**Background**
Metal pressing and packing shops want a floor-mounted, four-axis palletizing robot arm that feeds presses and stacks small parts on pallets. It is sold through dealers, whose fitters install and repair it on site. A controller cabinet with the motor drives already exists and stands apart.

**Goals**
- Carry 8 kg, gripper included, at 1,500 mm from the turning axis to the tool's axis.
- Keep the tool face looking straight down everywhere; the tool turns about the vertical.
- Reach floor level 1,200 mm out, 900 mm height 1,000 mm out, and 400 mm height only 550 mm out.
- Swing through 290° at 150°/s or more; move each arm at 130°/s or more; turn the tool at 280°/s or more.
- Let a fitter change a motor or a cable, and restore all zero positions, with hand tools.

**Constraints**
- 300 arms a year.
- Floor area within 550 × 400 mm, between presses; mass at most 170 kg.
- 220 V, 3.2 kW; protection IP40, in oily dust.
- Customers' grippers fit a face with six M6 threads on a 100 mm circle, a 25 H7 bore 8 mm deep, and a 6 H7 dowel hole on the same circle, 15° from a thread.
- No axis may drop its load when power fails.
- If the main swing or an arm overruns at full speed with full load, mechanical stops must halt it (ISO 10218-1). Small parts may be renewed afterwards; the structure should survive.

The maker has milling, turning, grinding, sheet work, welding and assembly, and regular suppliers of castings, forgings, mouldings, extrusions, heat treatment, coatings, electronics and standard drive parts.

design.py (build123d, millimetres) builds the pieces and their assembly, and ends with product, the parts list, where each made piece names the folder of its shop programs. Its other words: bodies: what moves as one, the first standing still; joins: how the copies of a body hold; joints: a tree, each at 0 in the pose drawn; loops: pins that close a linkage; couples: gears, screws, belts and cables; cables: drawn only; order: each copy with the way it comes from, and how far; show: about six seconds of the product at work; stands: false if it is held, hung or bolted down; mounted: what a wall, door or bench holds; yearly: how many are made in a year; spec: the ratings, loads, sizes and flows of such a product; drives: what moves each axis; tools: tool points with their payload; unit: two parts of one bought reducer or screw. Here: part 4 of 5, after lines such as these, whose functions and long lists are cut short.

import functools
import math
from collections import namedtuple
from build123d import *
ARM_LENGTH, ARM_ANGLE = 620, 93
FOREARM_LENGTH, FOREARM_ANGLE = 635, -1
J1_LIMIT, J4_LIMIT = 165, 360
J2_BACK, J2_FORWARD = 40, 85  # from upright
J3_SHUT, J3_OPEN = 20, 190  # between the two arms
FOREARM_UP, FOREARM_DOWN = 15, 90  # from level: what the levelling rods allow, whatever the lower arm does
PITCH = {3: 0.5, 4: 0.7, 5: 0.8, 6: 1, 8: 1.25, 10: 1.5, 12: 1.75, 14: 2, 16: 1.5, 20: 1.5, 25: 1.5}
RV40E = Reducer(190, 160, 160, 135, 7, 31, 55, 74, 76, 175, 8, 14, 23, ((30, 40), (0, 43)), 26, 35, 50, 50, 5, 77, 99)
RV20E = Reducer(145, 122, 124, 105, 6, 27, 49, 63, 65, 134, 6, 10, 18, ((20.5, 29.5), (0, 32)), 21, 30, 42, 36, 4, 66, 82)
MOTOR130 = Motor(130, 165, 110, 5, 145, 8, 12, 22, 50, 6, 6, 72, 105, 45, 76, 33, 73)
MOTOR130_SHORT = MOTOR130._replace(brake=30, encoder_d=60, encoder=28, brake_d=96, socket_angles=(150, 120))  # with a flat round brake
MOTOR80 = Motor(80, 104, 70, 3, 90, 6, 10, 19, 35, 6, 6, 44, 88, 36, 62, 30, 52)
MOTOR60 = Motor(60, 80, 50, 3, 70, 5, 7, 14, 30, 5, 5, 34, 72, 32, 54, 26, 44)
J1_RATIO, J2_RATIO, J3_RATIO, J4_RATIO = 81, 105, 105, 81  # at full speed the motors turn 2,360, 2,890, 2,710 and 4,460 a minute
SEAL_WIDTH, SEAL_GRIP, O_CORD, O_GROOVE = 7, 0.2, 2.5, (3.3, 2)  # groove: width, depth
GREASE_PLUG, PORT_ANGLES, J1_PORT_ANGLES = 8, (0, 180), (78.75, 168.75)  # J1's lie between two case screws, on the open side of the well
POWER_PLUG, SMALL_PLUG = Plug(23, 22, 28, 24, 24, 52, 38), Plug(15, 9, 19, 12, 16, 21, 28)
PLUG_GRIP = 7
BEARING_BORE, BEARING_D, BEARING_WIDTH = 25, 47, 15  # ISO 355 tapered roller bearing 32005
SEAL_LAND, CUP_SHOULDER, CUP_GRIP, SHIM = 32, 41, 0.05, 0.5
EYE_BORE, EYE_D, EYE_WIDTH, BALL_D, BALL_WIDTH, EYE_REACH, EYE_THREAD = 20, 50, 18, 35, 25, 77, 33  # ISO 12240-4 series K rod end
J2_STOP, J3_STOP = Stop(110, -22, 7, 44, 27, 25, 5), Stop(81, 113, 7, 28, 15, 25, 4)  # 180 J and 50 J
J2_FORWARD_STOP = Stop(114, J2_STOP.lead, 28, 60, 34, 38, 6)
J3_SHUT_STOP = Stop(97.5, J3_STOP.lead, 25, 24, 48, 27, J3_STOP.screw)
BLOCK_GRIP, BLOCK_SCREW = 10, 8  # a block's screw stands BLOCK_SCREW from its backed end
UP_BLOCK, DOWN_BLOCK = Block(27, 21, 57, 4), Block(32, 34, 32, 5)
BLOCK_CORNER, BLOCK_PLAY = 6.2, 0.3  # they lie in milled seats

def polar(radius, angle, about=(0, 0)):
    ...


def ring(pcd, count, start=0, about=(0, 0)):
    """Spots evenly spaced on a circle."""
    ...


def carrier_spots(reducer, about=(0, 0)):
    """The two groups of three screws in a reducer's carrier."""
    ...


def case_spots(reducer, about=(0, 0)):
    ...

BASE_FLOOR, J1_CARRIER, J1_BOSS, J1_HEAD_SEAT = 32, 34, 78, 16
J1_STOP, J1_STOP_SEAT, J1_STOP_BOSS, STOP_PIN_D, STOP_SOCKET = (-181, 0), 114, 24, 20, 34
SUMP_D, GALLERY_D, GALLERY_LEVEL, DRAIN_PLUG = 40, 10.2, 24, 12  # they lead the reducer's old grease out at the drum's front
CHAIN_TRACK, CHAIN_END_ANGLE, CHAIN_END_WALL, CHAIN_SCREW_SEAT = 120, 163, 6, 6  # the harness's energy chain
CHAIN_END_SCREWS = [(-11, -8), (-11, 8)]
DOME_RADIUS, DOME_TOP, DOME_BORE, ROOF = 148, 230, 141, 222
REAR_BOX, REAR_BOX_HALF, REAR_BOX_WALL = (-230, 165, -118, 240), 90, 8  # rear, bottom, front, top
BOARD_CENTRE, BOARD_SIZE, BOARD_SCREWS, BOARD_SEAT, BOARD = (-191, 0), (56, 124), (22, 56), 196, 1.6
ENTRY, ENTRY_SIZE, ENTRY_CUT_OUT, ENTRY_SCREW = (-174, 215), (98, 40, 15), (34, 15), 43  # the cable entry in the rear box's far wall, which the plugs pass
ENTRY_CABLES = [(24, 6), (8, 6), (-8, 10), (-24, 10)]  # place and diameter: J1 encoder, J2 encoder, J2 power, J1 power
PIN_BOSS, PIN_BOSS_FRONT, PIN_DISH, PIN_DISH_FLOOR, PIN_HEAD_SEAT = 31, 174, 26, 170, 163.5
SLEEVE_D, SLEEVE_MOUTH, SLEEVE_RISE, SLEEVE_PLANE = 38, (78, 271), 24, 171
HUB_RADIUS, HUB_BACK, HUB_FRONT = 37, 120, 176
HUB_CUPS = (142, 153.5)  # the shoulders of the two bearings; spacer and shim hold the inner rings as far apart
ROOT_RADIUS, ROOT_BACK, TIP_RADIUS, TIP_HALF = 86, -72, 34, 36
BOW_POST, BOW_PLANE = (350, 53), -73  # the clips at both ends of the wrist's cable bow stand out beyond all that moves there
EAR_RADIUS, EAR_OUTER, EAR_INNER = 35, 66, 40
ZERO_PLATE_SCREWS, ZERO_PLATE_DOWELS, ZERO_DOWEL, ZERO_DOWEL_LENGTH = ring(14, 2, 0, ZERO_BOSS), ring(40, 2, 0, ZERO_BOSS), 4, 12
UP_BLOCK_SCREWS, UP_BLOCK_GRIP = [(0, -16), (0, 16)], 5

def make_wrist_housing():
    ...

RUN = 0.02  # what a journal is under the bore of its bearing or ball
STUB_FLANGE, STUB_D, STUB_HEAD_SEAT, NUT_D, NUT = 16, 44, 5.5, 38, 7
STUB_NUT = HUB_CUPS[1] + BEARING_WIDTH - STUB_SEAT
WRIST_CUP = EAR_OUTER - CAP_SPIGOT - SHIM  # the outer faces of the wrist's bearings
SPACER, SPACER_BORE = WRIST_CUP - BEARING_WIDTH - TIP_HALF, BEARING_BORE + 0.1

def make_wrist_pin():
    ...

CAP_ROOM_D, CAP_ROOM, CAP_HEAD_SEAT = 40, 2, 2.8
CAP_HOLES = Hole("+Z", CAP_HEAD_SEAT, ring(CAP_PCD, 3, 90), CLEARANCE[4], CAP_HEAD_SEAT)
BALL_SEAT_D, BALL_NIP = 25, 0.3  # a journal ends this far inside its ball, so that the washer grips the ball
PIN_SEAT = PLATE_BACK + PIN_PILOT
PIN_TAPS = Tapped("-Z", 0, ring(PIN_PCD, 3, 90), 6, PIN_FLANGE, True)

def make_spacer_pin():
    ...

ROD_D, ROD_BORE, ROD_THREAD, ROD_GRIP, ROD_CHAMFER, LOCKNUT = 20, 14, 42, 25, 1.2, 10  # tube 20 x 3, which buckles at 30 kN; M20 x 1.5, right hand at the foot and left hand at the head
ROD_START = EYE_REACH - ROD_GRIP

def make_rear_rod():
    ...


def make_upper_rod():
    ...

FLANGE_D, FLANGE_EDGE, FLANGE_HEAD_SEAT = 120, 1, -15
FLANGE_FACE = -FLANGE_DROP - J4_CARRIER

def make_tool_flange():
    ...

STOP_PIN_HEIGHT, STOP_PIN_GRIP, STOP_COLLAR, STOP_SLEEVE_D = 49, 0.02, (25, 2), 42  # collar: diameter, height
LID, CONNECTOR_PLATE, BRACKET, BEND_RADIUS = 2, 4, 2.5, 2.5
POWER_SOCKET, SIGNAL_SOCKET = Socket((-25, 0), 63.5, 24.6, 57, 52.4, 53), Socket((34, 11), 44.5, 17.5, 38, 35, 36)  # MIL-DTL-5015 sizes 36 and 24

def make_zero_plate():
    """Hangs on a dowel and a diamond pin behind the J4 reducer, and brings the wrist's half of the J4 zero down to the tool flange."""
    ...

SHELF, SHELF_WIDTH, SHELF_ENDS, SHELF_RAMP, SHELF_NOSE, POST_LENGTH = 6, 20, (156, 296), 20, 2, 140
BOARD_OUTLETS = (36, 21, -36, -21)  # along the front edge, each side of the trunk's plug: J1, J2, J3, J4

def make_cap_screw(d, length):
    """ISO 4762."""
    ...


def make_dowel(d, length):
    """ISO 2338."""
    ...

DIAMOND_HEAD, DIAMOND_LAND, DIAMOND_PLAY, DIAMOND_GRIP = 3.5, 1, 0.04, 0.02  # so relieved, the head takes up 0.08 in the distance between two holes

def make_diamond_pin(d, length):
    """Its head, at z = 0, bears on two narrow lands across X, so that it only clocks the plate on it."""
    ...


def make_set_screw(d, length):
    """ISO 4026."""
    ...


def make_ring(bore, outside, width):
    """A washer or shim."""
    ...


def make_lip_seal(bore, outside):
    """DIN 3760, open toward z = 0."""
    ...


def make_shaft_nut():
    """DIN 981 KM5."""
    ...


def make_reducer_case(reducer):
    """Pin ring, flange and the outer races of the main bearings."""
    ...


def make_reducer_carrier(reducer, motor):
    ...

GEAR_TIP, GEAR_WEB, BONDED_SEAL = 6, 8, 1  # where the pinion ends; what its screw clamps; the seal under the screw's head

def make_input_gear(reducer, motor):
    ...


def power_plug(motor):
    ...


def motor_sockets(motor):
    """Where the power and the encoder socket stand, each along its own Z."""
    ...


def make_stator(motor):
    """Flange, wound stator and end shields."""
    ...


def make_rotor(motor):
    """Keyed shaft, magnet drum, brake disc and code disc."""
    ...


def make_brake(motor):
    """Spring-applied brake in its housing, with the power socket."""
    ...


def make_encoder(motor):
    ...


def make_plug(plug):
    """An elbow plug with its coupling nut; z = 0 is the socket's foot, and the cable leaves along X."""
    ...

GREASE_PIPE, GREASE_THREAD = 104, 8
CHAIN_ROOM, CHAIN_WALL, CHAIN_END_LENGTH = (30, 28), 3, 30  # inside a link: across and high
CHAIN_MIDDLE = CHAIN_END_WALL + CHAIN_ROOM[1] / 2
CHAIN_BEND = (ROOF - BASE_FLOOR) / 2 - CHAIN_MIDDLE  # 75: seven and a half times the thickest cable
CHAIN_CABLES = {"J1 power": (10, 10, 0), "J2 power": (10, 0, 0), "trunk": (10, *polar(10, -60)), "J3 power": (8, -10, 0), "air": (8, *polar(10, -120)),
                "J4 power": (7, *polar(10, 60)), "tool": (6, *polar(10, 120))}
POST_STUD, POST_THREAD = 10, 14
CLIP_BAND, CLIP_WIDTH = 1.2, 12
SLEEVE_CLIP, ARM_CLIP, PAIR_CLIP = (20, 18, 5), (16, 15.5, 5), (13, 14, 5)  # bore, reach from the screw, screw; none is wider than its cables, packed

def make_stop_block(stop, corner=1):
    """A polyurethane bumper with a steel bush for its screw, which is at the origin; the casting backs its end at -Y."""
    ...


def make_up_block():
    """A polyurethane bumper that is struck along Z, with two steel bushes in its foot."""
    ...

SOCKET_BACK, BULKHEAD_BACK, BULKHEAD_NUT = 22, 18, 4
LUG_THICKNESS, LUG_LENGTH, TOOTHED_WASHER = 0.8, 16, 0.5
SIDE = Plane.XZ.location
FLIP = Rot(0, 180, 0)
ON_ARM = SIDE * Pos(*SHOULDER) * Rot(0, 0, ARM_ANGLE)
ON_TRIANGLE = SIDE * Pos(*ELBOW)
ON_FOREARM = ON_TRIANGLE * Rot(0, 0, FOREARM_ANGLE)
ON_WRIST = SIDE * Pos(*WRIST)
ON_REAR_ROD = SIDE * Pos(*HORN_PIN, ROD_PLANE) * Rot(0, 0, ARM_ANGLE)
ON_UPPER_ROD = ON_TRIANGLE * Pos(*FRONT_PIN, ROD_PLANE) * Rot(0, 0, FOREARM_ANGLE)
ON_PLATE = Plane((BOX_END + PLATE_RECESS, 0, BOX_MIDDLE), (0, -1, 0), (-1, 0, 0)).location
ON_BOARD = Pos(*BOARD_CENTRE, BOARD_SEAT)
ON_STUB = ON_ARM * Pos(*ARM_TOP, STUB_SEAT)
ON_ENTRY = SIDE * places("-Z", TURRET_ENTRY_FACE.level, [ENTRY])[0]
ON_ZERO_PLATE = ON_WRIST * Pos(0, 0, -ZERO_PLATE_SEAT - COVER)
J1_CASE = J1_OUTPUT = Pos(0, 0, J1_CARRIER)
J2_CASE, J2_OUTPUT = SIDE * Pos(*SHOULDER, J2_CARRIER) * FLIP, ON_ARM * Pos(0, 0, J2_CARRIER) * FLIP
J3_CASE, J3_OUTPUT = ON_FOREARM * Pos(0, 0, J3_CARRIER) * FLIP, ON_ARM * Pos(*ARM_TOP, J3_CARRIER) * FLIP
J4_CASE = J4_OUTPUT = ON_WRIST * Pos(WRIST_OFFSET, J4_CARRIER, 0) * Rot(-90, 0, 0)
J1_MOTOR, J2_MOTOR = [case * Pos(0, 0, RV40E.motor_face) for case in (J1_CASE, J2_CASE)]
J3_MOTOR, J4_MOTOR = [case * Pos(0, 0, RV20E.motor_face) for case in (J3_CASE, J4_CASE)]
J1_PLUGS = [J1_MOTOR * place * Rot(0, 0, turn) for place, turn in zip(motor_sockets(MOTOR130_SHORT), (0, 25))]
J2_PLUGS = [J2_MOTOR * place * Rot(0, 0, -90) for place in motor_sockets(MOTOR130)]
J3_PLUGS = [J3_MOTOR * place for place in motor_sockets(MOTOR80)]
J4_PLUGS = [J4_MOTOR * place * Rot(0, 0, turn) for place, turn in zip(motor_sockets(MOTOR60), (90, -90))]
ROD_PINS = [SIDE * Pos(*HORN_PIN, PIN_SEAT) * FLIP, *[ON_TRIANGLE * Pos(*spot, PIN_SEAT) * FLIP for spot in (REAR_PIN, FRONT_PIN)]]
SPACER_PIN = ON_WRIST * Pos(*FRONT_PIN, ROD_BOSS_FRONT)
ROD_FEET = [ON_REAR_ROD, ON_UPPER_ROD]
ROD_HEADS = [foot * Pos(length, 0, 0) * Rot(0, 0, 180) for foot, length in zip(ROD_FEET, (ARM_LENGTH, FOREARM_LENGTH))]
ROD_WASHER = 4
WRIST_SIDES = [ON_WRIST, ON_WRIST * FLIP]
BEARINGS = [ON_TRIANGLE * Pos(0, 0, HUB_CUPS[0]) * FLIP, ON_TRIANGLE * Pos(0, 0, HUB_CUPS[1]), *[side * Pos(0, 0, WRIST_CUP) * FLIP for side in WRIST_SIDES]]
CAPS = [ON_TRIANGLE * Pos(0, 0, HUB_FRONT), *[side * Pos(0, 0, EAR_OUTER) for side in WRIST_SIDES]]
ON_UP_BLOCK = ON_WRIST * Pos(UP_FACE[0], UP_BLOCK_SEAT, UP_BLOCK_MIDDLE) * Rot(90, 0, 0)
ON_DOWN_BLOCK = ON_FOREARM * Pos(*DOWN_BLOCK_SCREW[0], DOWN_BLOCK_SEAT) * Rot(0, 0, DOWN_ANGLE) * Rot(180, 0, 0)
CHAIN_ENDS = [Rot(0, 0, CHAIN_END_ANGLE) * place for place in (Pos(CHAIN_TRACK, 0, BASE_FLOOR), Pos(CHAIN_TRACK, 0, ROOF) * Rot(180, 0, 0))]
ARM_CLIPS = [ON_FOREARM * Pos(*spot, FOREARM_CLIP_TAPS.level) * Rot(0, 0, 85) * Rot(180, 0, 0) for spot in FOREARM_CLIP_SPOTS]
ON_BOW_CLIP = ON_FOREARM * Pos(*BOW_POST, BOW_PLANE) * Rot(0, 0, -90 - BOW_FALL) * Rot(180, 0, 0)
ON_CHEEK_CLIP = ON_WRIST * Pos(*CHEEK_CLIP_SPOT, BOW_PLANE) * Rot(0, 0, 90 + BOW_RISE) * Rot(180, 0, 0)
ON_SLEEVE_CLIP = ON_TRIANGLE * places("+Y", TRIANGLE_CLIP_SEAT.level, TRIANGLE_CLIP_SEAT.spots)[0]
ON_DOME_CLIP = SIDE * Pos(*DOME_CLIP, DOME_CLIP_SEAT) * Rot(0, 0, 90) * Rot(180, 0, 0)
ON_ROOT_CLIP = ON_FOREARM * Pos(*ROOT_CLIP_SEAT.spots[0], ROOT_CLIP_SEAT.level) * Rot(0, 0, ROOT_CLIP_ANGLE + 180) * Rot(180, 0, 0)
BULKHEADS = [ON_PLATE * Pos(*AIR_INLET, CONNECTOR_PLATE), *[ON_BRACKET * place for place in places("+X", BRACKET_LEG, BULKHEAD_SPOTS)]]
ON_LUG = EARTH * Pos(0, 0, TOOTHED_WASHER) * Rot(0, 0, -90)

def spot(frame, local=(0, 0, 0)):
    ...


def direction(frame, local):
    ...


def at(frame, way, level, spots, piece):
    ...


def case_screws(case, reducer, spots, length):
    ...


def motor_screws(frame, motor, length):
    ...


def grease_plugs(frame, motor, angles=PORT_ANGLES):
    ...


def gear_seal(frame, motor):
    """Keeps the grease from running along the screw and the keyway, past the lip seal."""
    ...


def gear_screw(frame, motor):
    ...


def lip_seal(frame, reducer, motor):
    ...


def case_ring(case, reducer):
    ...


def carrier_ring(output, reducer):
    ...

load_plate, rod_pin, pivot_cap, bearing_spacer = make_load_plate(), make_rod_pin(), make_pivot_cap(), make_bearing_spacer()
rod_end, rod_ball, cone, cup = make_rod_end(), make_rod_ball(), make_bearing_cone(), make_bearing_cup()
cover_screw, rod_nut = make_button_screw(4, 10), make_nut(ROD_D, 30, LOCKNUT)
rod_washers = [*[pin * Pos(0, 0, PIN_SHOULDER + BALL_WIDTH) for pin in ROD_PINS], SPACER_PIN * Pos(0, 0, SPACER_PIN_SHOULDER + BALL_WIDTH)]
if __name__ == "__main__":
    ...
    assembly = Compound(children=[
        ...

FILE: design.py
        ON_TRIANGLE * Pos(0, 0, HUB_CUPS[1] - SHIM) * make_ring(SPACER_BORE, 35, SHIM),  # Stub shim-1
        ON_STUB * Pos(0, 0, STUB_NUT) * make_shaft_nut(),  # Shaft nut-1
        *[place * cone for place in BEARINGS],  # Bearing inner ring
        *[place * cup for place in BEARINGS],  # Bearing outer ring
        *[place * make_lip_seal(SEAL_LAND, BEARING_D) for place in (ON_TRIANGLE * Pos(0, 0, HUB_BACK + SEAL_WIDTH) * FLIP, *[side * Pos(0, 0, EAR_INNER + SEAL_WIDTH) * FLIP for side in WRIST_SIDES])],  # Pivot lip seal
        *[place * pivot_cap for place in CAPS],  # Pivot cap
        *[screw for place in CAPS for screw in at(place, "+Z", CAP_HEAD_SEAT, CAP_HOLES.spots, make_cap_screw(4, 12))],  # Cap screw
        ON_WRIST * make_wrist_pin(),  # Wrist pin-1
        ON_FOREARM * Pos(FOREARM_LENGTH, -(BEARING_BORE - RUN) / 2 - 16, 0) * Rot(90, 0, 0) * make_set_screw(8, 16),  # Wrist pin set screw-1
        *[place * bearing_spacer for place in (*[side * Pos(0, 0, TIP_HALF) for side in WRIST_SIDES], ON_TRIANGLE * Pos(0, 0, HUB_CUPS[0]))],  # Bearing spacer
        *[side * Pos(0, 0, WRIST_CUP) * make_ring(37, BEARING_D - 0.2, SHIM) for side in WRIST_SIDES],  # Shim
        ON_WRIST * make_wrist_housing(),  # Wrist housing-1
        ON_UP_BLOCK * make_up_block(),  # Wrist up buffer-1
        *at(ON_UP_BLOCK, "+Z", UP_BLOCK_GRIP, UP_BLOCK_SCREWS, make_cap_screw(UP_BLOCK.screw, 12)),  # Wrist up buffer screw
        ON_DOWN_BLOCK * make_stop_block(DOWN_BLOCK, BLOCK_CORNER),  # Wrist down buffer-1
        ON_DOWN_BLOCK * Pos(0, 0, BLOCK_GRIP) * make_cap_screw(DOWN_BLOCK.screw, 20),  # Wrist down buffer screw-1
        ON_ZERO_PLATE * Pos(*ZERO_PLATE_DOWELS[0]) * make_dowel(ZERO_DOWEL, ZERO_DOWEL_LENGTH),  # Zero plate dowel-1
        ON_ZERO_PLATE * Pos(*ZERO_PLATE_DOWELS[1]) * make_diamond_pin(ZERO_DOWEL, ZERO_DOWEL_LENGTH),  # Zero plate diamond pin-1
        ON_ZERO_PLATE * make_zero_plate(),  # Zero plate-1
        *at(ON_ZERO_PLATE, "-Z", 0, ZERO_PLATE_SCREWS, cover_screw),  # Zero plate screw

        J4_OUTPUT * make_reducer_carrier(RV20E, MOTOR60),  # J4 reducer carrier-1
        J4_CASE * make_reducer_case(RV20E),  # J4 reducer case-1
        J4_CASE * make_input_gear(RV20E, MOTOR60),  # J4 input gear-1
        J4_MOTOR * make_stator(MOTOR60),  # J4 motor stator-1
        J4_MOTOR * make_rotor(MOTOR60),  # J4 motor rotor-1
        J4_MOTOR * make_brake(MOTOR60),  # J4 brake-1
        J4_MOTOR * make_encoder(MOTOR60),  # J4 encoder-1
        gear_seal(J4_MOTOR, MOTOR60),  # J4 gear seal-1
        gear_screw(J4_MOTOR, MOTOR60),  # J4 gear screw-1
        lip_seal(J4_MOTOR, RV20E, MOTOR60),  # J4 lip seal-1
        case_ring(J4_CASE, RV20E),  # J4 case O-ring-1
        carrier_ring(J4_OUTPUT, RV20E),  # J4 carrier O-ring-1
        *at(J4_OUTPUT, "-Z", FLANGE_HEAD_SEAT, carrier_spots(RV20E), make_cap_screw(10, 30)),  # J4 carrier screw
        *case_screws(J4_CASE, RV20E, case_spots(RV20E), 35),  # J4 case screw
        *motor_screws(J4_MOTOR, MOTOR60, 16),  # J4 motor screw
        *grease_plugs(J4_MOTOR, MOTOR60),  # J4 grease plug
        J4_OUTPUT * make_tool_flange(),  # Tool flange-1

        ON_REAR_ROD * Pos(ROD_START, 0, 0) * Rot(0, 90, 0) * make_rear_rod(),  # Rear rod-1
        ON_UPPER_ROD * Pos(ROD_START, 0, 0) * Rot(0, 90, 0) * make_upper_rod(),  # Upper rod-1
        *[place * rod_end for place in ROD_FEET],  # Rod end
        *[place * rod_ball for place in ROD_FEET],  # Rod end ball
        *[place * Pos(EYE_REACH, 0, 0) * Rot(0, 90, 0) * Rot(0, 0, 30) * rod_nut for place in ROD_FEET],  # Rod nut
        *[place * rod_end for place in ROD_HEADS],  # Left-hand rod end
        *[place * rod_ball for place in ROD_HEADS],  # Left-hand rod end ball
        *[place * Pos(EYE_REACH, 0, 0) * Rot(0, 90, 0) * Rot(0, 0, 30) * rod_nut for place in ROD_HEADS],  # Left-hand rod nut
        *[place * rod_pin for place in ROD_PINS],  # Rod pin
        *[screw for place in ROD_PINS for screw in at(place, "-Z", PIN_SEAT - PIN_HEAD_SEAT, PIN_TAPS.spots, make_cap_screw(6, 25))],  # Pin screw
        SPACER_PIN * make_spacer_pin(),  # Spacer pin-1
        *[place * make_ring(10.5, BALL_SEAT_D, ROD_WASHER) for place in rod_washers],  # Rod washer
        *[place * Pos(0, 0, ROD_WASHER) * make_cap_screw(10, 20) for place in rod_washers[:3]],  # Rod screw
        rod_washers[3] * Pos(0, 0, ROD_WASHER) * make_cap_screw(10, 80),  # Spacer pin screw-1

        *[plugs[0] * make_plug(POWER_PLUG) for plugs in (J1_PLUGS, J2_PLUGS)],  # Power plug
        *[plugs[0] * make_plug(SMALL_PLUG) for plugs in (J3_PLUGS, J4_PLUGS)],  # Small power plug
        *[plugs[1] * make_plug(SMALL_PLUG) for plugs in (J1_PLUGS, J2_PLUGS, J3_PLUGS, J4_PLUGS)],  # Encoder plug
    ])


# ================================================================ cables
# A cable runs from corner to corner, each (body, point), and rounds every corner as widely as its neighbours allow.
def via(body, *points, frame=Pos()):
    return [(body, Vector(spot(frame, p))) for p in points]


def beside(centre_line, out, angle):
    """The corners of one cable of a bundle, which lies out from the centre line at an angle about it."""
    runs = [(b - a).normalized() for (_, a), (_, b) in zip(centre_line, centre_line[1:])]
    across = runs[0].cross(Vector(0, 0, 1)).normalized()
    x, y = polar(out, angle)
    offset, corners_ = across * x + across.cross(runs[0]) * y, []
    for (body, p), before, after in zip(centre_line, [runs[0], *runs], [*runs, runs[-1]]):
        offset -= before * (offset.dot(before + after) / before.dot(before + after))
        corners_.append((body, p + offset))
        offset -= after * offset.dot(after)
    return corners_

def cable(d, *parts, finish="black rubber"):
    bodies, points = zip(*[corner for part in parts for corner in part])
    runs = [b - a for a, b in zip(points, points[1:])]
    turns = [0, *[math.radians(a.get_angle(b)) for a, b in zip(runs, runs[1:])], 0]
    room = [run.length / (math.tan(a / 2) + math.tan(b / 2) + 1e-9) for run, a, b in zip(runs, turns, turns[1:])]
    stations = [(bodies[0], points[0], runs[0].normalized())]
    for body, corner, before, after, turn, radius in zip(bodies[1:], points[1:], runs, runs[1:], turns[1:], map(min, room, room[1:])):
        ahead, steps = before.normalized(), math.ceil(math.degrees(turn) / 25)
        if turn < 0.002:
            stations.append((body, corner, ahead))
            continue
        inward, start = (after - ahead * after.dot(ahead)).normalized(), corner - ahead * radius * math.tan(turn / 2)
        for a in (turn * k / steps for k in range(steps + 1)):
            stations.append((body, start + (ahead * math.sin(a) + inward * (1 - math.cos(a))) * radius, ahead * math.cos(a) + inward * math.sin(a)))
    stations.append((bodies[-1], points[-1], runs[-1].normalized()))
    kept = [s for s, following in zip(stations, stations[1:]) if (s[1] - following[1]).length > 2] + stations[-1:]
    return {"d": d, "finish": finish, "through": [[body, [round(v, 2) for v in p], [round(v, 4) for v in way]] for body, p, way in kept]}


def through_clip(body, place, clip, way, before, after):
    """Straight through a P-clip's ring, from so far before it to so far after it."""
    bore, reach, _ = clip
    return via(body, *[(reach, way * s, bore / 2 + CLIP_BAND + 0.1) for s in (-before, -CLIP_WIDTH / 2, CLIP_WIDTH / 2, after)], frame=place)


def through_entry(k, before, after):
    return via("turret", *[(ENTRY_CABLES[k][0], 0, z) for z in (-before, -REAR_BOX_WALL, ENTRY_SIZE[2], ENTRY_SIZE[2] + after)], frame=ON_ENTRY)


def into_plug(body, place, plug, reach):
    return via(body, (plug.outlet + reach, 0, plug.rise), (plug.outlet, 0, plug.rise), frame=place)


def from_socket(size, x, y):
    """A cable's start on the back of the power or the signal socket."""
    return via("base", *[(size.spot[0] + x, size.spot[1] + y, CONNECTOR_PLATE - SOCKET_BACK - reach) for reach in (0, 16)], frame=ON_PLATE)


def from_board(y, height, reach):
    return via("turret", *[(BOARD_SIZE[0] / 2 + x, y, BOARD + height) for x in (0, reach)], frame=ON_BOARD)


def into_bulkhead(k, under_post):
    return [*via("forearm", (BOW_POST[0], BOW_POST[1] - under_post, -46), frame=ON_FOREARM), *via("forearm", (0, 0, -BULKHEAD_BACK - 24), (0, 0, -BULKHEAD_BACK), frame=BULKHEADS[k])]


CHAIN_D, CHAIN_TURN, CHAIN_STEP = 34, 66, 18  # where its bend begins with J1 at zero, and the step of its corners, in degrees about J1


def in_chain(out=0, inward=0):
    """From end link to end link: along the base's floor, up round the bend, and back under the turret's roof. The bend rolls round at half the turret's speed"""
    track, middle = (CHAIN_TRACK + out) / math.cos(math.radians(CHAIN_STEP / 2)), (BASE_FLOOR + ROOF) / 2
    bend = [(math.degrees(x / CHAIN_TRACK), z) for x, z in ring(2 * (CHAIN_BEND - inward) / math.cos(math.radians(15)), 12, -75)[:3]]
    halves = []
    for body, frame, side in zip(("base", "turret"), CHAIN_ENDS, (1, -1)):
        link = via(body, *[(out, side * y, CHAIN_MIDDLE + inward) for y in (CHAIN_END_LENGTH / 2, -CHAIN_END_LENGTH / 2 - 2)], frame=frame)
        run = [(*polar(track, angle), link[0][1].Z) for angle in range(CHAIN_END_ANGLE - 25, CHAIN_TURN, -CHAIN_STEP)]
        halves.append([*link, *via(body, *run, *[(*polar(track, CHAIN_TURN - back), middle + side * z) for back, z in bend])])
    return [*halves[0], *reversed(halves[1])]


# The service loop: from the chain's fixed end the leads rise past the tunnel's mouth, turn down, and come back along the floor.
# It holds 220 or more of each, so that the connector plate is wired 150 out from its seat
LOOP_RADIUS, LOOP_CORNERS = 124, [(207, 118), (238, 118), (238, 48), (197, 48)]  # angle about J1, and height
LOOP_TWIST = (0, 60, 90, 90, 120)  # how far the bundle has turned at each corner, so that its thick cables lie outside in the bend
SERVICE_LOOP = [*via("base", (0, 0, CHAIN_MIDDLE), (0, 38, CHAIN_MIDDLE), frame=CHAIN_ENDS[0]), *via("base", *[(*polar(LOOP_RADIUS, angle), z) for angle, z in LOOP_CORNERS], (-200, -8, 48))]


def chained(name, start, beyond, *rest, **finish):
    """A cable that comes through the base's tunnel and the service loop into the chain, and runs straight on for the length beyond as it leaves it."""
    d, out, inward = CHAIN_CABLES[name]
    loop = [beside(SERVICE_LOOP, math.hypot(out, inward), math.degrees(math.atan2(inward, out)) + twist)[k] for k, twist in enumerate(LOOP_TWIST, 1)]
    leave = via("turret", (out, -CHAIN_END_LENGTH / 2 - beyond, CHAIN_MIDDLE + inward), frame=CHAIN_ENDS[1])
    return cable(d, start, reversed(loop), in_chain(out, inward), leave, *rest, **finish)


# The sleeve leaves the cable box, swings round the shoulder, hangs free in front of the lower arm, and lies over the triangle.
# It is a braided tube round the six cables, drawn tight at its ends, where the grommet and the triangle's clip grip it with them.
SLEEVE = [*via("turret", *[(*polar(reach, SLEEVE_RISE, SLEEVE_MOUTH), SLEEVE_PLANE) for reach in (-3, 14, 36)], frame=SIDE), *via("turret", (166, -158, 296)),
          *via("lower arm", (210, -144, 345), (224, -130, 420), (202, -120, 504), (169, -115, 589), (125, -115, 694), (90, -130, 798)),
          *via("triangle", (64, -165, 900), (41, -202, 1014), (26, -206, 1107), (24, -204, 1152), (24, -203, 1200), (24, -145, 1200))]
OVER_TRIANGLE = through_clip("triangle", ON_SLEEVE_CLIP, SLEEVE_CLIP, 1, 15, 26)
RISER = via("turret", (-112, -55, 201), (-66, -101, 199), (-68, -SLEEVE_PLANE, 203))
# behind the elbow the cables lie in a bow, which pays out as the forearm swings
ELBOW_DROP = [*via("triangle", (45, -12, 1165)), *via("forearm", (67, 58, 1146))]
MAIN = [*RISER, *SLEEVE, *OVER_TRIANGLE, *ELBOW_DROP]
BOW_BELLY = BOW_PLANE - 52  # the middle of the wrist's bow swings out past the service bracket
ALONG_CLIPS = [through_clip("forearm", place, ARM_CLIP, 1, 24, 24) for place in ARM_CLIPS]
TO_FOREARM = [*via("forearm", (105, 135, 1130), (178, 160, 1104), (205, 96, 1087), (232, 42, 1086)), *ALONG_CLIPS[0][1:], *ALONG_CLIPS[1]]
# The wrist's bow hangs free between its two clips, and is still slack with the upper stop's block squeezed
TO_WRIST = [*through_clip("forearm", ON_BOW_CLIP, PAIR_CLIP, -1, 24, 19), *via("forearm", (436, -7, BOW_BELLY), (530, -7, BOW_BELLY), frame=ON_FOREARM),
            *through_clip("wrist", ON_CHEEK_CLIP, PAIR_CLIP, 1, 28, 20)]
TO_ELBOW_MOTOR = [*via("forearm", (66, 98, 1130)), *through_clip("forearm", ON_ROOT_CLIP, PAIR_CLIP, 1, 48, 36)]
ALONG_DOME = through_clip("turret", ON_DOME_CLIP, ARM_CLIP, 1, 60, 50)

CABLES = [
    cable(CHAIN_D, in_chain()[1:-1], finish="black plastic"),
    # J1 and J2 power, which turn round over the board and leave by the cable entry, and the encoders' trunk
    chained("J1 power", from_socket(POWER_SOCKET, -9, -6), 56, via("turret", (-210, -30, 227), (-198, 42, 224)), through_entry(3, 30, 82), via("turret", (-120, 186, 228)), into_plug("turret", J1_PLUGS[0], POWER_PLUG, 84)),
    chained("J2 power", from_socket(POWER_SOCKET, 2, -6), 66, via("turret", (-194, -36, 217), (-182, 38, 215)), through_entry(2, 30, 58), beside(ALONG_DOME, 3, 90),
            via("turret", (104, 284, 330)), into_plug("turret", J2_PLUGS[0], POWER_PLUG, 52)),
    chained("trunk", from_socket(SIGNAL_SOCKET, -6, -4), 23, from_board(0, 4, 0)[:1]),
    # J1 and J2 encoders, from the board. At the board each cable ends in a latching plug, which isn't drawn
    cable(6, from_board(BOARD_OUTLETS[0], 3, 23), through_entry(0, 15, 40), via("turret", (-90, 138, 236), (14, 132, 238)), into_plug("turret", J1_PLUGS[1], SMALL_PLUG, 42)),
    cable(6, from_board(BOARD_OUTLETS[1], 3, 38), through_entry(1, 18, 48), beside(ALONG_DOME, 5, 270), via("turret", (146, 282, 340)), into_plug("turret", J2_PLUGS[1], SMALL_PLUG, 24)),
    # the main harness: J3 power and encoder, J4 power and encoder, air and tool signals
    cable(SLEEVE_D, SLEEVE, finish="black fabric"),
    chained("J3 power", from_socket(POWER_SOCKET, 13, -6), 45, beside(MAIN, 7, 180)[:-1], beside(TO_ELBOW_MOTOR, 2.5, 90), via("forearm", (56, 150, 962)), into_plug("forearm", J3_PLUGS[0], SMALL_PLUG, 46)),
    cable(6, from_board(BOARD_OUTLETS[2], 3, 27), beside(MAIN, 7, 60)[:-1], beside(TO_ELBOW_MOTOR, 3.5, 270), via("forearm", (60, 189, 956)), into_plug("forearm", J3_PLUGS[1], SMALL_PLUG, 44)),
    chained("J4 power", from_socket(POWER_SOCKET, 0, 8), 45, beside(MAIN, 7, 240), beside(TO_FOREARM, 4.5, 315), beside(TO_WRIST, 3, 270),
            via("wrist", (96, 30, -83), frame=ON_WRIST), into_plug("wrist", J4_PLUGS[0], SMALL_PLUG, 26)),
    cable(6, from_board(BOARD_OUTLETS[3], 3, 24), beside(MAIN, 7, 120), beside(TO_FOREARM, 5, 45), beside(TO_WRIST, 3.5, 90),
          via("wrist", (48, 85, -80), (64, 108, -46), (84, 163, -38), frame=ON_WRIST), into_plug("wrist", J4_PLUGS[1], SMALL_PLUG, 22)),
    chained("air", via("base", (0, 0, -BULKHEAD_BACK), (0, 0, -BULKHEAD_BACK - 24), frame=BULKHEADS[0]), 45, beside(MAIN, 7, 300), beside(TO_FOREARM, 4, 135), into_bulkhead(1, 16), finish="black plastic"),
    chained("tool", from_socket(SIGNAL_SOCKET, 6, -2), 45, beside(MAIN, 7, 0), beside(TO_FOREARM, 5, 225), into_bulkhead(2, 24)),
    # protective earth
    cable(3.5, via("base", (LUG_LENGTH, 0, 2.6), (LUG_LENGTH + 14, 0, 2.6), frame=ON_LUG), via("base", (-226, -10, 72), (-226, 20, 74)), from_socket(POWER_SOCKET, 2, 18)[:1], finish="#8fb52a plastic"),
]


# ================================================================ the product
ORANGE, BLACK, ANODISED = "#ee4f2c paint", "#1c1c1c paint", "#2b2e2e anodised aluminium"
SEALED = " with thread sealant"
NEAR, FAR, UP, DOWN, BACK, AHEAD = (0, -1, 0), (0, 1, 0), (0, 0, 1), (0, 0, -1), (-1, 0, 0), (1, 0, 0)
ALONG_ARM, ALONG_FOREARM = direction(ON_ARM, AHEAD), direction(ON_FOREARM, AHEAD)


def made(folder, material, finish):
    return {"folder": folder, "material": material, "finish": finish}


def bought(name, finish, material, grams, *threads):
    return {"bought": name, "finish": finish, "material": material, "grams": grams, **({"threads": list(threads)} if threads else {})}


def thread(male, d, pitch, start, end):
    return {"male": male, "d": d, "pitch": pitch, "from": list(start), "to": list(end)}


def screw(standard, d, length, thread_coat=" with thread lock", finish="blackened steel"):
    return {"bought": f"{standard} M{d}x{length}{thread_coat}", "finish": finish}


def copies(name, last=1, first=1):
    return [f"{name}-{k}" for k in range(first, last + 1)]


def put(names, way=None, travel=0):
    return {"put": [names] if isinstance(names, str) else names, **({"from": list(way), "travel": travel} if way else {})}


def group(name, *steps):
    return {"group": name, "steps": list(steps)}


def against(way):
    return tuple(-v for v in way)


def drive_pieces(axis, reducer, reducer_name, reducer_grams, motor, motor_name, motor_grams, screws):
    """The bought pieces of one joint. Grams: case, carrier and input gear; stator, rotor, brake and encoder. screws: the lengths for carrier, case and motor."""
    power, encoder = [thread(True, plug.thread, 1, spot(place, (0, 0, 1)), spot(place, (0, 0, plug.socket)))
                      for place, plug in zip(motor_sockets(motor), (power_plug(motor), SMALL_PLUG))]
    carrier_threads = [thread(False, reducer.carrier_screw, PITCH[reducer.carrier_screw], (x, y, 0), (x, y, reducer.carrier_depth)) for x, y in carrier_spots(reducer)]
    return {
        f"{axis} reducer case": bought(reducer_name, "blackened steel", "alloy steel", reducer_grams[0]),
        f"{axis} reducer carrier": bought(reducer_name, "blackened steel", "alloy steel", reducer_grams[1], *carrier_threads),
        f"{axis} input gear": bought(reducer_name, "steel", "case-hardened steel", reducer_grams[2]),
        f"{axis} motor stator": bought(motor_name, BLACK, "aluminium and electrical steel", motor_grams[0]),
        f"{axis} motor rotor": bought(motor_name, "steel", "steel", motor_grams[1], thread(False, motor.end_screw, PITCH[motor.end_screw], (0, 0, -motor.shaft), (0, 0, 16 - motor.shaft))),
        f"{axis} brake": bought(motor_name, BLACK, "steel", motor_grams[2], power),
        f"{axis} encoder": bought(motor_name, BLACK, "aluminium", motor_grams[3], encoder),
        f"{axis} lip seal": bought(f"radial shaft lip seal DIN 3760 {reducer.hub_d} x {reducer.seal_d} x {SEAL_WIDTH}", "brown rubber", "rubber FKM", 12),
        f"{axis} case O-ring": {"bought": f"ORING {reducer.spigot_d - 2 * O_GROOVE[1]}x{O_CORD}", "material": "rubber NBR"},
        f"{axis} carrier O-ring": {"bought": f"ORING {reducer.face_ring}x{O_CORD}", "material": "rubber NBR"},
        f"{axis} gear seal": bought(f"bonded seal washer M{motor.end_screw}, {motor.end_screw + 0.7} x {motor.end_screw + 4} x {BONDED_SEAL}", "zinc steel", "steel", 0.3),
        f"{axis} gear screw": screw("ISO4762", motor.end_screw, 20),
        f"{axis} carrier screw": screw("ISO4762", reducer.carrier_screw, screws[0], finish="zinc steel" if axis == "J3" else "blackened steel"),
        f"{axis} case screw": screw("ISO4762", reducer.case_screw, screws[1]),
        f"{axis} motor screw": screw("ISO4762", motor.screw, screws[2]),
        f"{axis} grease plug": screw("ISO4026", GREASE_PLUG, 10, SEALED),
    }


def plug_piece(name, plug, finish, grams):
    return bought(name, finish, "zinc", grams, thread(False, plug.thread, 1, (0, 0, plug.socket - PLUG_GRIP), (0, 0, plug.socket)))


def rod_end_pieces(name, catalogue):
    return {name: bought(catalogue, "zinc steel", "steel", 300, thread(False, ROD_D, PITCH[ROD_D], (EYE_REACH, 0, 0), (EYE_REACH - EYE_THREAD, 0, 0))),
            f"{name} ball": bought(catalogue, "chrome", "bearing steel", 80)}


def with_case(axis, screws=16, plugs=2):
    """What stands still with a reducer's case."""
    return [*[f"{axis} {name}-1" for name in ("reducer case", "motor stator", "brake", "encoder", "lip seal", "case O-ring")],
            *copies(f"{axis} case screw", screws), *copies(f"{axis} motor screw", 4), *copies(f"{axis} grease plug", plugs)]


def with_carrier(axis):
    return [f"{axis} reducer carrier-1", f"{axis} carrier O-ring-1", *copies(f"{axis} carrier screw", 6)]


def fit_reducer(axis, motor_side, screws, plugs=2):
    """Steps that put lip seal, grease plugs and reducer into their housing."""
    output_side = against(motor_side)
    return [put(f"{axis} lip seal-1", motor_side, 200), put(copies(f"{axis} grease plug", plugs), motor_side, 200),
            group(f"{axis} reducer", put([f"{axis} reducer case-1", f"{axis} reducer carrier-1"]),
                  {"put": [f"{axis} case O-ring-1"], "in_place": "opened"},  # it is stretched over the spigot into its groove
                  put(f"{axis} carrier O-ring-1", output_side, 10)),
            put(f"@{axis} reducer", output_side, 110), put(screws, output_side, 70)]


def fit_motor(axis, motor_side):
    """Steps that key the input gear to a motor and put this in."""
    motor = [f"{axis} {name}-1" for name in ("motor stator", "motor rotor", "brake", "encoder")]
    return [group(f"{axis} motor", put(motor), *[put(f"{axis} {name}-1", against(motor_side), 70) for name in ("input gear", "gear seal", "gear screw")]),
            put(f"@{axis} motor", motor_side, 260), put(copies(f"{axis} motor screw", 4), motor_side, 200)]


def fit_chain_end(k, way, travel):
    """Steps that close an end link on its cables and screw it down. way: from its seat into the ring-shaped room."""
    return [group(f"chain end {k}", put(f"Chain end-{k}"), put(f"Chain insert-{k}", direction(CHAIN_ENDS[0], FAR), 30)),
            put(f"@chain end {k}", way, travel), put(copies("Chain screw", 2 * k, 2 * k - 1), against(way), 40)]


def build_rod(name, k, along):
    """Steps that screw nuts and rod ends on to rod number k."""
    return [put(f"{name}-1"), put(f"Rod nut-{k}", against(along), 45), put(f"Left-hand rod nut-{k}", along, 45),
            put([f"Rod end-{k}", f"Rod end ball-{k}"], against(along), 35), put([f"Left-hand rod end-{k}", f"Left-hand rod end ball-{k}"], along, 35)]


def close_rod_pin(k):
    return [put(f"Rod washer-{k}", FAR, 10), put(f"Rod screw-{k}", FAR, 30)]


def hinge(name, on, moves, frame, axis, **more):
    return {"name": name, "type": "hinge", "on": on, "moves": moves, "at": spot(frame), "axis": list(axis), **more}


BEARING_NAME = "tapered roller bearing 32005, 25 x 47 x 15"
HORN_PINS, ZERO_PLATE_PINS = [[f"{name} dowel-1", f"{name} diamond pin-1"] for name in ("Horn", "Zero plate")]
ARM_BUFFERS, ARM_BUFFER_SCREWS = ["J2 buffer-1", "J3 shut buffer-1", "J3 buffer-1"], ["J2 buffer screw-1", *copies("J3 buffer screw", 2)]
FOREARM_CLIPS = [*copies("Forearm clip", 2), "Wrist clip-1", "Elbow clip-1"]
BULKHEAD_THREAD = thread(True, 16, PITCH[16], (0, 0, 0), (0, 0, -BULKHEAD_BACK))
ELBOW_DRAWN = 180 - ARM_ANGLE + FOREARM_ANGLE  # between the two arms

product = {
    "name": "Four-axis palletizing robot arm, 8 kg, 1500 mm",
    "yearly": 300,
    "pieces": {
        "Base": made("base", "cast iron", BLACK),
        "Turret": made("turret", "ductile iron", ORANGE),
        "Motor hood": made("motor_hood", "aluminium A356", ORANGE),
        "Horn": made("horn", "aluminium A356", ORANGE),
        "Lower arm": made("lower_arm", "aluminium A356", ORANGE),
        "Forearm": made("forearm", "aluminium A356", ORANGE),
        "Triangle": made("triangle", "aluminium A356", ORANGE),
        "Wrist housing": made("wrist_housing", "aluminium A356", ORANGE),
        "J1 adapter": made("j1_adapter", "aluminium 6061-T6", "aluminium"),
        "Stub shaft": made("stub_shaft", "steel C45", "blackened steel"),
        "Wrist pin": made("wrist_pin", "alloy steel 42CrMo4", "blackened steel"),
        "Bearing spacer": made("bearing_spacer", "steel C45", "blackened steel"),
        "Pivot cap": made("pivot_cap", "aluminium 6061-T6", ANODISED),
        "Rod pin": made("rod_pin", "alloy steel 42CrMo4", "blackened steel"),
        "Spacer pin": made("spacer_pin", "alloy steel 42CrMo4", "blackened steel"),
        "Rear rod": made("rear_rod", "structural steel S355", "blackened steel"),
        "Upper rod": made("upper_rod", "structural steel S355", "blackened steel"),
        "Tool flange": made("tool_flange", "aluminium 7075-T6", ANODISED),
        "Stop pin": made("stop_pin", "structural steel S355", "blackened steel"),
        "Load plate": made("load_plate", "steel C45", "zinc steel"),
        "Side cover": made("side_cover", "steel DC01", BLACK),
        "Lid": made("lid", "steel DC01", BLACK),
        "Connector plate": made("connector_plate", "steel DC01", "zinc steel"),
        "Lid gasket": made("lid_gasket", "foam", "black foam"),
        "Zero plate": made("zero_plate", "steel DC01", "blackened steel"),
        "Chain guide": made("chain_guide", "steel DC01", "zinc steel"),
        "Chain shelf": made("chain_shelf", "mild steel S235", "zinc steel"),
        "Service bracket": made("service_bracket", "steel DC01", BLACK),
        "Encoder board": made("encoder_board", "FR4", "green"),
        **drive_pieces("J1", RV40E, f"RV-40E-{J1_RATIO} cycloidal reducer, ratio {J1_RATIO}, 412 N m, with main bearings", (3900, 5050, 350),
                       MOTOR130_SHORT, "AC servo motor 220 V 1.5 kW 7.2 N m, 130 frame, with flat 24 V brake 8 N m and 17-bit absolute encoder", (4300, 2000, 1200, 250), (35, 80, 25)),
        **drive_pieces("J2", RV40E, f"RV-40E-{J2_RATIO} cycloidal reducer, ratio {J2_RATIO}, 412 N m, with main bearings", (3900, 5050, 350),
                       MOTOR130, "AC servo motor 220 V 1.5 kW 7.2 N m, 130 frame, with 24 V brake 10 N m and 17-bit absolute encoder", (4300, 2000, 1600, 300), (55, 40, 25)),
        **drive_pieces("J3", RV20E, f"RV-20E-{J3_RATIO} cycloidal reducer, ratio {J3_RATIO}, 167 N m, with main bearings", (1950, 2550, 200),
                       MOTOR80, "AC servo motor 220 V 750 W 2.4 N m, 80 frame, with 24 V brake 3.2 N m and 17-bit absolute encoder", (1750, 750, 700, 150), (45, 35, 20)),
        **drive_pieces("J4", RV20E, f"RV-20E-{J4_RATIO} cycloidal reducer, ratio {J4_RATIO}, 167 N m, with main bearings", (1950, 2530, 220),
                       MOTOR60, "AC servo motor 220 V 400 W 1.27 N m, 60 frame, with 24 V brake 1.3 N m and 17-bit absolute encoder", (850, 380, 400, 100), (30, 35, 16)),
        "Bearing inner ring": bought(BEARING_NAME, "steel", "bearing steel", 75),
        "Bearing outer ring": bought(BEARING_NAME, "steel", "bearing steel", 40),
        "Pivot lip seal": bought("radial shaft lip seal DIN 3760 32 x 47 x 7", "black rubber", "rubber NBR", 12),
        "Shim": bought("shim washer pack DIN 988 37 x 47, chosen to set the preload", "steel", "steel", 2),
        "Stub shim": bought("shim washer pack DIN 988 25 x 35, chosen to set the preload", "steel", "steel", 2),
        "Shaft nut": bought("shaft nut DIN 981 KM5 M25 x 1.5 with thread lock", "blackened steel", "steel", 28, thread(False, BEARING_BORE, PITCH[BEARING_BORE], (0, 0, 0), (0, 0, NUT))),
        **rod_end_pieces("Rod end", "rod end bearing SI20T/K, ISO 12240-4, female M20 x 1.5"),
        **rod_end_pieces("Left-hand rod end", "rod end bearing SIL20T/K, ISO 12240-4, female M20 x 1.5 left hand"),
        "Rod nut": {"bought": "ISO4035 M20x1.5", "finish": "zinc steel"},  # with its fine pitch it is ISO 8675, of the same sizes
        "Left-hand rod nut": bought("thin nut DIN 439 M20 x 1.5 left hand", "zinc steel", "steel", 36, thread(False, ROD_D, PITCH[ROD_D], (0, 0, 0), (0, 0, LOCKNUT))),
        "Rod washer": bought("heavy washer DIN 7349 10.5 x 25 x 4", "zinc steel", "steel", 13),
        "Stop buffer": bought(f"tubular polyurethane spring 90 Shore A, {STOP_PIN_D - 1} x {STOP_SLEEVE_D}, cut {STOP_PIN_HEIGHT - STOP_COLLAR[1]} long", "black rubber", "polyurethane rubber", 62),
        **{name: bought(f"polyurethane block bumper 95 Shore A, {stop.length} x {stop.width} x {stop.height}, with steel {bush} for M{stop.screw}", "black rubber", "polyurethane rubber", grams)
           for name, stop, bush, grams in (("J2 buffer", J2_STOP, "bush", 36), ("J2 forward buffer", J2_FORWARD_STOP, "bush", 92), ("J3 buffer", J3_STOP, "bush", 13),
                                           ("J3 shut buffer", J3_SHUT_STOP, "bush", 37), ("Wrist up buffer", UP_BLOCK, "bushes", 36), ("Wrist down buffer", DOWN_BLOCK, "bush", 40))},
        "Power socket": bought("box socket MIL-DTL-5015 36-9, 500 V, 31 poles: 14 of 13 A, 14 of 23 A, 2 of 46 A, 1 of 80 A", "#4b5040 paint", "aluminium", 190),
        "Signal socket": bought("box socket MIL-DTL-5015 24-28, 200 V, 24 poles of 13 A", "#4b5040 paint", "aluminium", 65),
        "Chain end": bought("end link of a rotary energy chain, 30 x 28 inside, bend radius 75", "zinc steel", "steel", 110,
                            *[thread(False, 5, PITCH[5], (x, y, 0), (x, y, CHAIN_END_WALL)) for x, y in CHAIN_END_SCREWS]),
        "Chain insert": bought("slit rubber strain relief insert 30 x 28 x 20, for seven cables", "black rubber", "rubber EPDM", 12),
        "Shelf post": bought(f"hexagon spacer M6 x {POST_LENGTH}, 10 across flats, male and female, with thread lock", "zinc steel", "steel", 94,
                             thread(True, 6, PITCH[6], (0, 0, 0), (0, 0, -POST_STUD)), thread(False, 6, PITCH[6], (0, 0, POST_LENGTH), (0, 0, POST_LENGTH - POST_THREAD))),
        "Cable entry": bought("split cable entry frame 98 x 40 x 15 with four slit grommets and gasket, IP54", "black plastic", "PA6", 55),
        "Harness grommet": bought("slit rubber cable grommet 44 x 34 x 18, for 22 mm", "black rubber", "rubber EPDM", 24),
        "Grease pipe": bought(f"grease nipple DIN 71412 on a {GREASE_PIPE} mm extension, M8, with thread sealant", "zinc steel", "steel", 55, thread(True, GREASE_PLUG, PITCH[GREASE_PLUG], (0, 0, 0), (0, 0, -GREASE_THREAD))),
        "Air union": bought("push-in bulkhead union for 8 mm tube, M16 x 1.5", "nickel", "brass", 30, BULKHEAD_THREAD),
        "Tool socket": bought("M12 8-pole panel socket, 30 V 2 A, M16 x 1.5", "nickel", "brass", 25, BULKHEAD_THREAD),
        "Bulkhead nut": bought("gland locknut M16 x 1.5", "nickel", "brass", 4, thread(False, 16, PITCH[16], (0, 0, 0), (0, 0, BULKHEAD_NUT))),
        "Earth washer": bought("toothed lock washer DIN 6797 A 4.3", "zinc steel", "spring steel", 0.1),
        "Earth lug": bought("ring terminal M4, 1.5 mm2", "tin", "copper", 1),
        **{name: bought(f"lined cable P-clip DIN 3016, {clip[0]} mm", "blackened steel", "steel", grams) for name, clip, grams in (
            ("Sleeve clip", SLEEVE_CLIP, 11), ("Shoulder clip", ARM_CLIP, 8), ("Forearm clip", ARM_CLIP, 8), ("Elbow clip", PAIR_CLIP, 7), ("Wrist clip", PAIR_CLIP, 7))},
        "Power plug": plug_piece("M23 6-pole elbow power plug, keyed, 630 V 28 A", POWER_PLUG, "nickel", 130),
        "Small power plug": plug_piece("M15 6-pole elbow power plug, keyed, 630 V 14 A", SMALL_PLUG, "black plastic", 30),
        "Encoder plug": plug_piece("M15 6-pole elbow signal plug, keyed", SMALL_PLUG, "black plastic", 28),
        "Horn dowel": bought("stepped round locating pin, hardened and ground, shank 10 r6 x 10, head 8 g6 x 10", "steel", "steel", 10),
        "Horn diamond pin": bought("stepped diamond locating pin, hardened and ground, shank 10 r6 x 10, head 8 g6 x 10", "steel", "steel", 9),
        **{name: screw("ISO7380", 4, 10) for name in ("Plate screw", "Lid screw", "Cover screw", "Zero plate screw")},
        "Socket screw": screw("ISO7380", 4, 8),
        "Guide screw": screw("ISO7380", 5, 10),
        "Shelf screw": screw("ISO10642", 6, 16),
        "Zero plate dowel": {"bought": f"ISO2338 {ZERO_DOWEL}x{ZERO_DOWEL_LENGTH}", "finish": "steel"},
        "Zero plate diamond pin": bought(f"diamond locating pin, hardened and ground, shank {ZERO_DOWEL} r6 x {ZERO_DOWEL_LENGTH - DIAMOND_HEAD}, head {ZERO_DOWEL - DIAMOND_PLAY} x {DIAMOND_HEAD}", "steel", "steel", 1),
        "Post screw": screw("ISO7380", 5, 12, finish="zinc steel"),
        "Earth screw": screw("ISO7380", 4, 6, "", "zinc steel"),
        **{name: screw("ISO4762", *size) for name, size in {
            "J1 adapter screw": (8, 40), "Board screw": (3, 8), "Horn screw": (10, 25), "Hood screw": (6, 20), "Cap screw": (4, 12), "Sleeve clip screw": (5, 12),
            "Shoulder clip screw": (5, 12), "Chain screw": (5, 12), "Entry screw": (5, 20), "J2 buffer screw": (J2_STOP.screw, 20), "J3 buffer screw": (J3_STOP.screw, 20),
            "J2 forward buffer screw": (J2_FORWARD_STOP.screw, 20), "Wrist up buffer screw": (UP_BLOCK.screw, 12), "Wrist down buffer screw": (DOWN_BLOCK.screw, 20),
            "Forearm clip screw": (5, 12), "Wrist clip screw": (5, 12), "Bracket screw": (5, 12), "Pin screw": (6, 25), "Rod screw": (10, 20)}.items()},
        "Spacer pin screw": screw("ISO4762", 10, 80, finish="zinc steel"),
        "Drain plug": screw("ISO4026", DRAIN_PLUG, 12, SEALED),
        "Wrist pin set screw": screw("ISO4026", 8, 16),
    },
    "bodies": {
        "base": ["Base-1", *with_carrier("J1")],
        "turret": ["Turret-1", "J1 adapter-1", *copies("J1 adapter screw", 4), *with_case("J1", 12, 1), "Grease pipe-1", *with_case("J2"), "Lid-1", "Lid gasket-1", *copies("Lid screw", 4),
                   "Encoder board-1", *copies("Board screw", 4), "Cable entry-1", *copies("Entry screw", 2), "Shoulder clip-1", "Shoulder clip screw-1",
                   "Horn-1", *HORN_PINS, *copies("Horn screw", 4), "Side cover-1", *copies("Cover screw", 6), *copies("Post screw", 2), "Harness grommet-1", "Motor hood-1", *copies("Hood screw", 2),
                   "Chain end-2", "Chain insert-2", *copies("Chain screw", 4, 3), "Rod pin-1", *copies("Pin screw", 3), "Rod washer-1", "Rod screw-1", "Rod end ball-1",
                   *copies("Power plug", 2), *copies("Encoder plug", 2), "J2 forward buffer-1", "J2 forward buffer screw-1"],
        "lower arm": ["Lower arm-1", *with_carrier("J2"), *with_carrier("J3"), *copies("Load plate", 2), "Drain plug-2", "Stub shaft-1", "Bearing spacer-3", "Shaft nut-1", *copies("Bearing inner ring", 2),
                      "Stub shim-1", *ARM_BUFFERS, *ARM_BUFFER_SCREWS],
        "forearm": ["Forearm-1", *with_case("J3"), *FOREARM_CLIPS, *copies("Forearm clip screw", 4), "Service bracket-1", *copies("Bracket screw", 2), "Air union-2", "Tool socket-1",
                    *copies("Bulkhead nut", 3, 2), "Wrist pin-1", "Wrist pin set screw-1", *copies("Bearing spacer", 2), *copies("Bearing inner ring", 4, 3), "Small power plug-1", "Encoder plug-3",
                    "Wrist down buffer-1", "Wrist down buffer screw-1"],
        "wrist": ["Wrist housing-1", *with_case("J4"), *copies("Bearing outer ring", 4, 3), *copies("Pivot lip seal", 3, 2), *copies("Shim", 2), *copies("Pivot cap", 3, 2), *copies("Cap screw", 9, 4),
                  "Spacer pin-1", "Rod washer-4", "Spacer pin screw-1", "Left-hand rod end ball-2", "Small power plug-2", "Encoder plug-4",
                  "Wrist up buffer-1", *copies("Wrist up buffer screw", 2), "Wrist clip-2", "Wrist clip screw-1", "Zero plate-1", *copies("Zero plate screw", 2), *ZERO_PLATE_PINS],
        "flange": ["Tool flange-1", *with_carrier("J4")],
        "triangle": ["Triangle-1", *copies("Bearing outer ring", 2), "Pivot lip seal-1", "Pivot cap-1", *copies("Cap screw", 3), *copies("Rod pin", 3, 2), *copies("Pin screw", 9, 4),
                     *copies("Rod washer", 3, 2), *copies("Rod screw", 3, 2), "Left-hand rod end ball-1", "Rod end ball-2", "Sleeve clip-1", "Sleeve clip screw-1"],
        **{body: [f"{body.capitalize()}-1", *[f"{name}-{k}" for name in ("Rod end", "Rod nut", "Left-hand rod end", "Left-hand rod nut")]] for k, body in ((1, "rear rod"), (2, "upper rod"))},
        **{f"{axis} rotor": [f"{axis} {name}-1" for name in ("motor rotor", "input gear", "gear seal", "gear screw")] for axis in ("J1", "J2", "J3", "J4")},
    },
    "joins": [*[[f"{axis} lip seal-1", housing, "press"] for axis, housing in (("J1", "J1 adapter-1"), ("J2", "Turret-1"), ("J3", "Forearm-1"), ("J4", "Wrist housing-1"))],
              *[[seal, housing, "press"] for seal, housing in zip(copies("Pivot lip seal", 3), ("Triangle-1", "Wrist housing-1", "Wrist housing-1"))],
              *[[cup, "Triangle-1", "press"] for cup in copies("Bearing outer ring", 2)],
              *[[pin, "Turret-1", "press"] for pin in HORN_PINS],
              ["Stop pin-1", "Base-1", "press"], ["Stop buffer-1", "Stop pin-1", "press"],
              *[[insert, link, "press"] for insert, link in zip(copies("Chain insert", 2), copies("Chain end", 2))],
              *[[pin, "Wrist housing-1", "press"] for pin in ZERO_PLATE_PINS]],
    "joints": [
        hinge("J1", "base", "turret", J1_CASE, UP, range=[-J1_LIMIT, J1_LIMIT]),
        hinge("J2", "turret", "lower arm", J2_CASE, FAR, range=[ARM_ANGLE - 90 - J2_BACK, ARM_ANGLE - 90 + J2_FORWARD]),
        # J3's own buffers lie beyond this range. How much of it can be used depends on J2: the controller keeps the forearm within the wrist pivot's range,
        # and just beyond that the wrist's buffers stop it, 30 degrees and more before the upper rod's dead centres.
        hinge("J3", "lower arm", "forearm", J3_CASE, FAR, range=[ELBOW_DRAWN - J3_OPEN, ELBOW_DRAWN - J3_SHUT]),
        hinge("wrist pivot", "forearm", "wrist", ON_WRIST, FAR, range=[-FOREARM_DOWN - FOREARM_ANGLE, FOREARM_UP - FOREARM_ANGLE]),
        hinge("J4", "wrist", "flange", J4_CASE, UP, range=[-J4_LIMIT, J4_LIMIT]),
        hinge("triangle pivot", "lower arm", "triangle", BEARINGS[0], FAR),  # it and the two pivots below swing only as far as the rods lead them
        hinge("rear rod foot", "turret", "rear rod", ON_REAR_ROD, FAR),
        hinge("upper rod foot", "triangle", "upper rod", ON_UPPER_ROD, FAR),
        hinge("J1 rotor", "turret", "J1 rotor", J1_MOTOR, UP),
        hinge("J2 rotor", "turret", "J2 rotor", J2_MOTOR, FAR),
        hinge("J3 rotor", "forearm", "J3 rotor", J3_MOTOR, FAR),
        hinge("J4 rotor", "wrist", "J4 rotor", J4_MOTOR, UP),
    ],
    "loops": [{"between": ["rear rod", "triangle"], "at": spot(ROD_HEADS[0]), "axis": list(FAR)}, {"between": ["upper rod", "wrist"], "at": spot(ROD_HEADS[1]), "axis": list(FAR)}],

    # a carrier turns the way its input gear does; where the case is the moving side, the rotor runs against the joint
    "couples": [{"follows": f"{axis} rotor", "drive": axis, "ratio": ratio, "between": [f"{axis} input gear-1", f"{axis} reducer carrier-1"], "unit": True}
                for axis, ratio in (("J1", -J1_RATIO), ("J2", J2_RATIO), ("J3", -J3_RATIO), ("J4", J4_RATIO))],
    # J1 to J3 are rated by their reducers, J4 by its motor. The zeros are set with pins in the reamed holes: J1 at 90 degrees, J2 to J4 at 0.
    "drives": [{"joint": axis, "by": [f"{axis} motor stator-1", f"{axis} motor rotor-1"], "rated": rated, "peak": peak, "speed": speed, "brake": True}
               for axis, rated, peak, speed in (("J1", 412, 1029, 175), ("J2", 412, 1029, 165), ("J3", 167, 412, 155), ("J4", 78, 230, 330))],
    "tools": [{"on": "Tool flange-1", "at": spot(J4_OUTPUT, (0, 0, FLANGE_FACE)), "payload_kg": 8}],
    # Supply rails, all but the cell's from the cabinet, which also holds the drives, with their overload trips, and the two-channel stop relay.
    # On a stop the drives ramp all axes down, and after 0.5 s the relay cuts them and lets the four brakes close; if the mains fail, each drive shorts its motor through resistors as the brakes close.
    #   motor phases, 220 V from one drive each: J1 and J2 8 A rated, 24 A peak (4 x 1.5 mm2), each phase on two 23 A poles of the power socket;
    #     J3 4 A, 12 A (4 x 1 mm2) and J4 2.6 A, 8 A (4 x 0.75 mm2), each phase on a 13 A pole
    #   brakes, 24 V from each drive's brake relay: J1 0.8 A, J2 0.9 A, J3 0.5 A, J4 0.3 A, a pair in each one's motor cable; the power socket's other eight 13 A poles
    #   encoders, 5 V 0.5 A and one RS-485 pair to each drive: signal socket, trunk cable, encoder board, one cable to each encoder plug; the screens run through, apart from 0 V
    #   encoder backup, 3.6 V 0.4 mA from the cell on the encoder board, less 0.15 V in a Schottky diode, a pair in each encoder cable
    #   tool, 24 V 2 A and six signals from the cabinet's I/O: signal socket to the tool socket; air at 6 bar from union to union
    #   earth: the power socket's five other poles, to the earth screw and to a core in each motor cable
    "cables": CABLES,
    # The harness has no steps of its own
    # It comes laid in its chain, whose end links are screwed on before the turret is lowered. Its plugs pass the cable entry and the horn's window, and the connector plate is wired last, outside, on the service loop.
    # One cable is changed with the robot standing: the plate is drawn out, its poles are taken from the socket, the two inserts are pushed out through tunnel and lid, and it pulls its successor through the chain.
    "order": [
        put("Base-1"), put("Stop pin-1", UP, 40), put("Stop buffer-1", UP, 50), put("Drain plug-1", AHEAD, 20), put("Chain guide-1", UP, 120), put(copies("Guide screw", 4), UP, 130),
        *fit_chain_end(1, UP, 130), put(copies("Shelf post", 2), UP, 130), put("Chain shelf-1", UP, 20), put(copies("Shelf screw", 2), UP, 30),
        # each motor goes in with its reducer, so that its brake holds the joint from then on
        group("turret", put("Turret-1"),
              group("J1 drive", put("J1 adapter-1"), *fit_reducer("J1", UP, copies("J1 adapter screw", 4), 1), put("Grease pipe-1", UP, 20), *fit_motor("J1", UP)),
              put("@J1 drive", DOWN, 190), put(copies("J1 case screw", 12), DOWN, 120), *fit_chain_end(2, DOWN, 110)),
        put("@turret", UP, 160), put(copies("J1 carrier screw", 6), DOWN, 55),
        {"put": ["Motor hood-1"], "path": [[-3, 3, 3], [-45, 0, 36], [0, 0, 60]]}, put(copies("Hood screw", 2), FAR, 100),
        *fit_reducer("J2", FAR, copies("J2 case screw", 16)), *fit_motor("J2", FAR), put("J2 forward buffer-1", NEAR, 50), put("J2 forward buffer screw-1", NEAR, 60),
        put("Encoder board-1", UP, 80), put(copies("Board screw", 4), UP, 80),
        put(["Cable entry-1", "Shoulder clip-1"], FAR, 20), put([*copies("Entry screw", 2), "Shoulder clip screw-1"], FAR, 30),
        put(HORN_PINS, NEAR, 20), group("horn", put("Horn-1"), put("Rod pin-1", FAR, 10), put(copies("Pin screw", 3), NEAR, 40)), put("@horn", NEAR, 40), put(copies("Horn screw", 4), NEAR, 80),
        group("lower arm", put("Lower arm-1"), put(ARM_BUFFERS, FAR, 30), put(ARM_BUFFER_SCREWS, FAR, 40)),
        put("@lower arm", NEAR, 45), put(copies("Load plate", 2), NEAR, 30), put([*copies("J2 carrier screw", 6), "Drain plug-2"], NEAR, 75),
        group("forearm", put("Forearm-1"), *fit_reducer("J3", FAR, copies("J3 case screw", 16)), *fit_motor("J3", FAR), put(FOREARM_CLIPS, FAR, 20), put(copies("Forearm clip screw", 4), FAR, 30),
              group("service bracket", put("Service bracket-1"), put(["Air union-2", "Tool socket-1"], ALONG_FOREARM, 25), put(copies("Bulkhead nut", 3, 2), against(ALONG_FOREARM), 20)),
              put("@service bracket", FAR, 20), put(copies("Bracket screw", 2), FAR, 50), put("Wrist down buffer-1", FAR, 40), put("Wrist down buffer screw-1", FAR, 50)),
        put("@forearm", FAR, 50), put("Stub shaft-1", NEAR, 30), put(copies("J3 carrier screw", 6), NEAR, 120),
        group("wrist", put("Wrist housing-1"), *fit_reducer("J4", UP, copies("J4 case screw", 16)), *fit_motor("J4", UP),
              put("Tool flange-1", DOWN, 20), put(copies("J4 carrier screw", 6), DOWN, 55),
              put(ZERO_PLATE_PINS, FAR, 15), put("Zero plate-1", FAR, 10), put(copies("Zero plate screw", 2), FAR, 20),
              put("Wrist up buffer-1", DOWN, 60), put(copies("Wrist up buffer screw", 2), DOWN, 60),
              put("Pivot lip seal-2", NEAR, 35), put("Pivot lip seal-3", FAR, 35), put("Spacer pin-1", NEAR, 20)),
        put("@wrist", AHEAD, 90), put("Wrist pin-1", NEAR, 140), put("Wrist pin set screw-1", direction(ON_FOREARM, NEAR), 40),
        *[step for k, side in ((1, NEAR), (2, FAR)) for step in (
            put(f"Bearing spacer-{k}", side, 40), put([f"Bearing inner ring-{k + 2}", f"Bearing outer ring-{k + 2}"], side, 30), put(f"Shim-{k}", side, 15),
            put(f"Pivot cap-{k + 1}", side, 15), put(copies("Cap screw", 3 * k + 3, 3 * k + 1), side, 25))],
        # the rod pins are screwed to the triangle on the bench; it goes on with the upper rod, and the rear rod is hung afterwards
        group("triangle", put("Triangle-1"), put(["Bearing inner ring-1", "Bearing outer ring-1"], FAR, 35), put("Pivot lip seal-1", FAR, 15),
              put("Sleeve clip-1", UP, 20), put("Sleeve clip screw-1", UP, 30), put(copies("Rod pin", 3, 2), FAR, 10), put(copies("Pin screw", 9, 4), NEAR, 40),
              group("upper rod", *build_rod("Upper rod", 2, ALONG_FOREARM)), put("@upper rod", FAR, 30), *close_rod_pin(3)),
        put("@triangle", NEAR, 70), put("Bearing spacer-3", NEAR, 45), put("Stub shim-1", NEAR, 35), put(["Bearing inner ring-2", "Bearing outer ring-2"], NEAR, 35), put("Shaft nut-1", NEAR, 20),
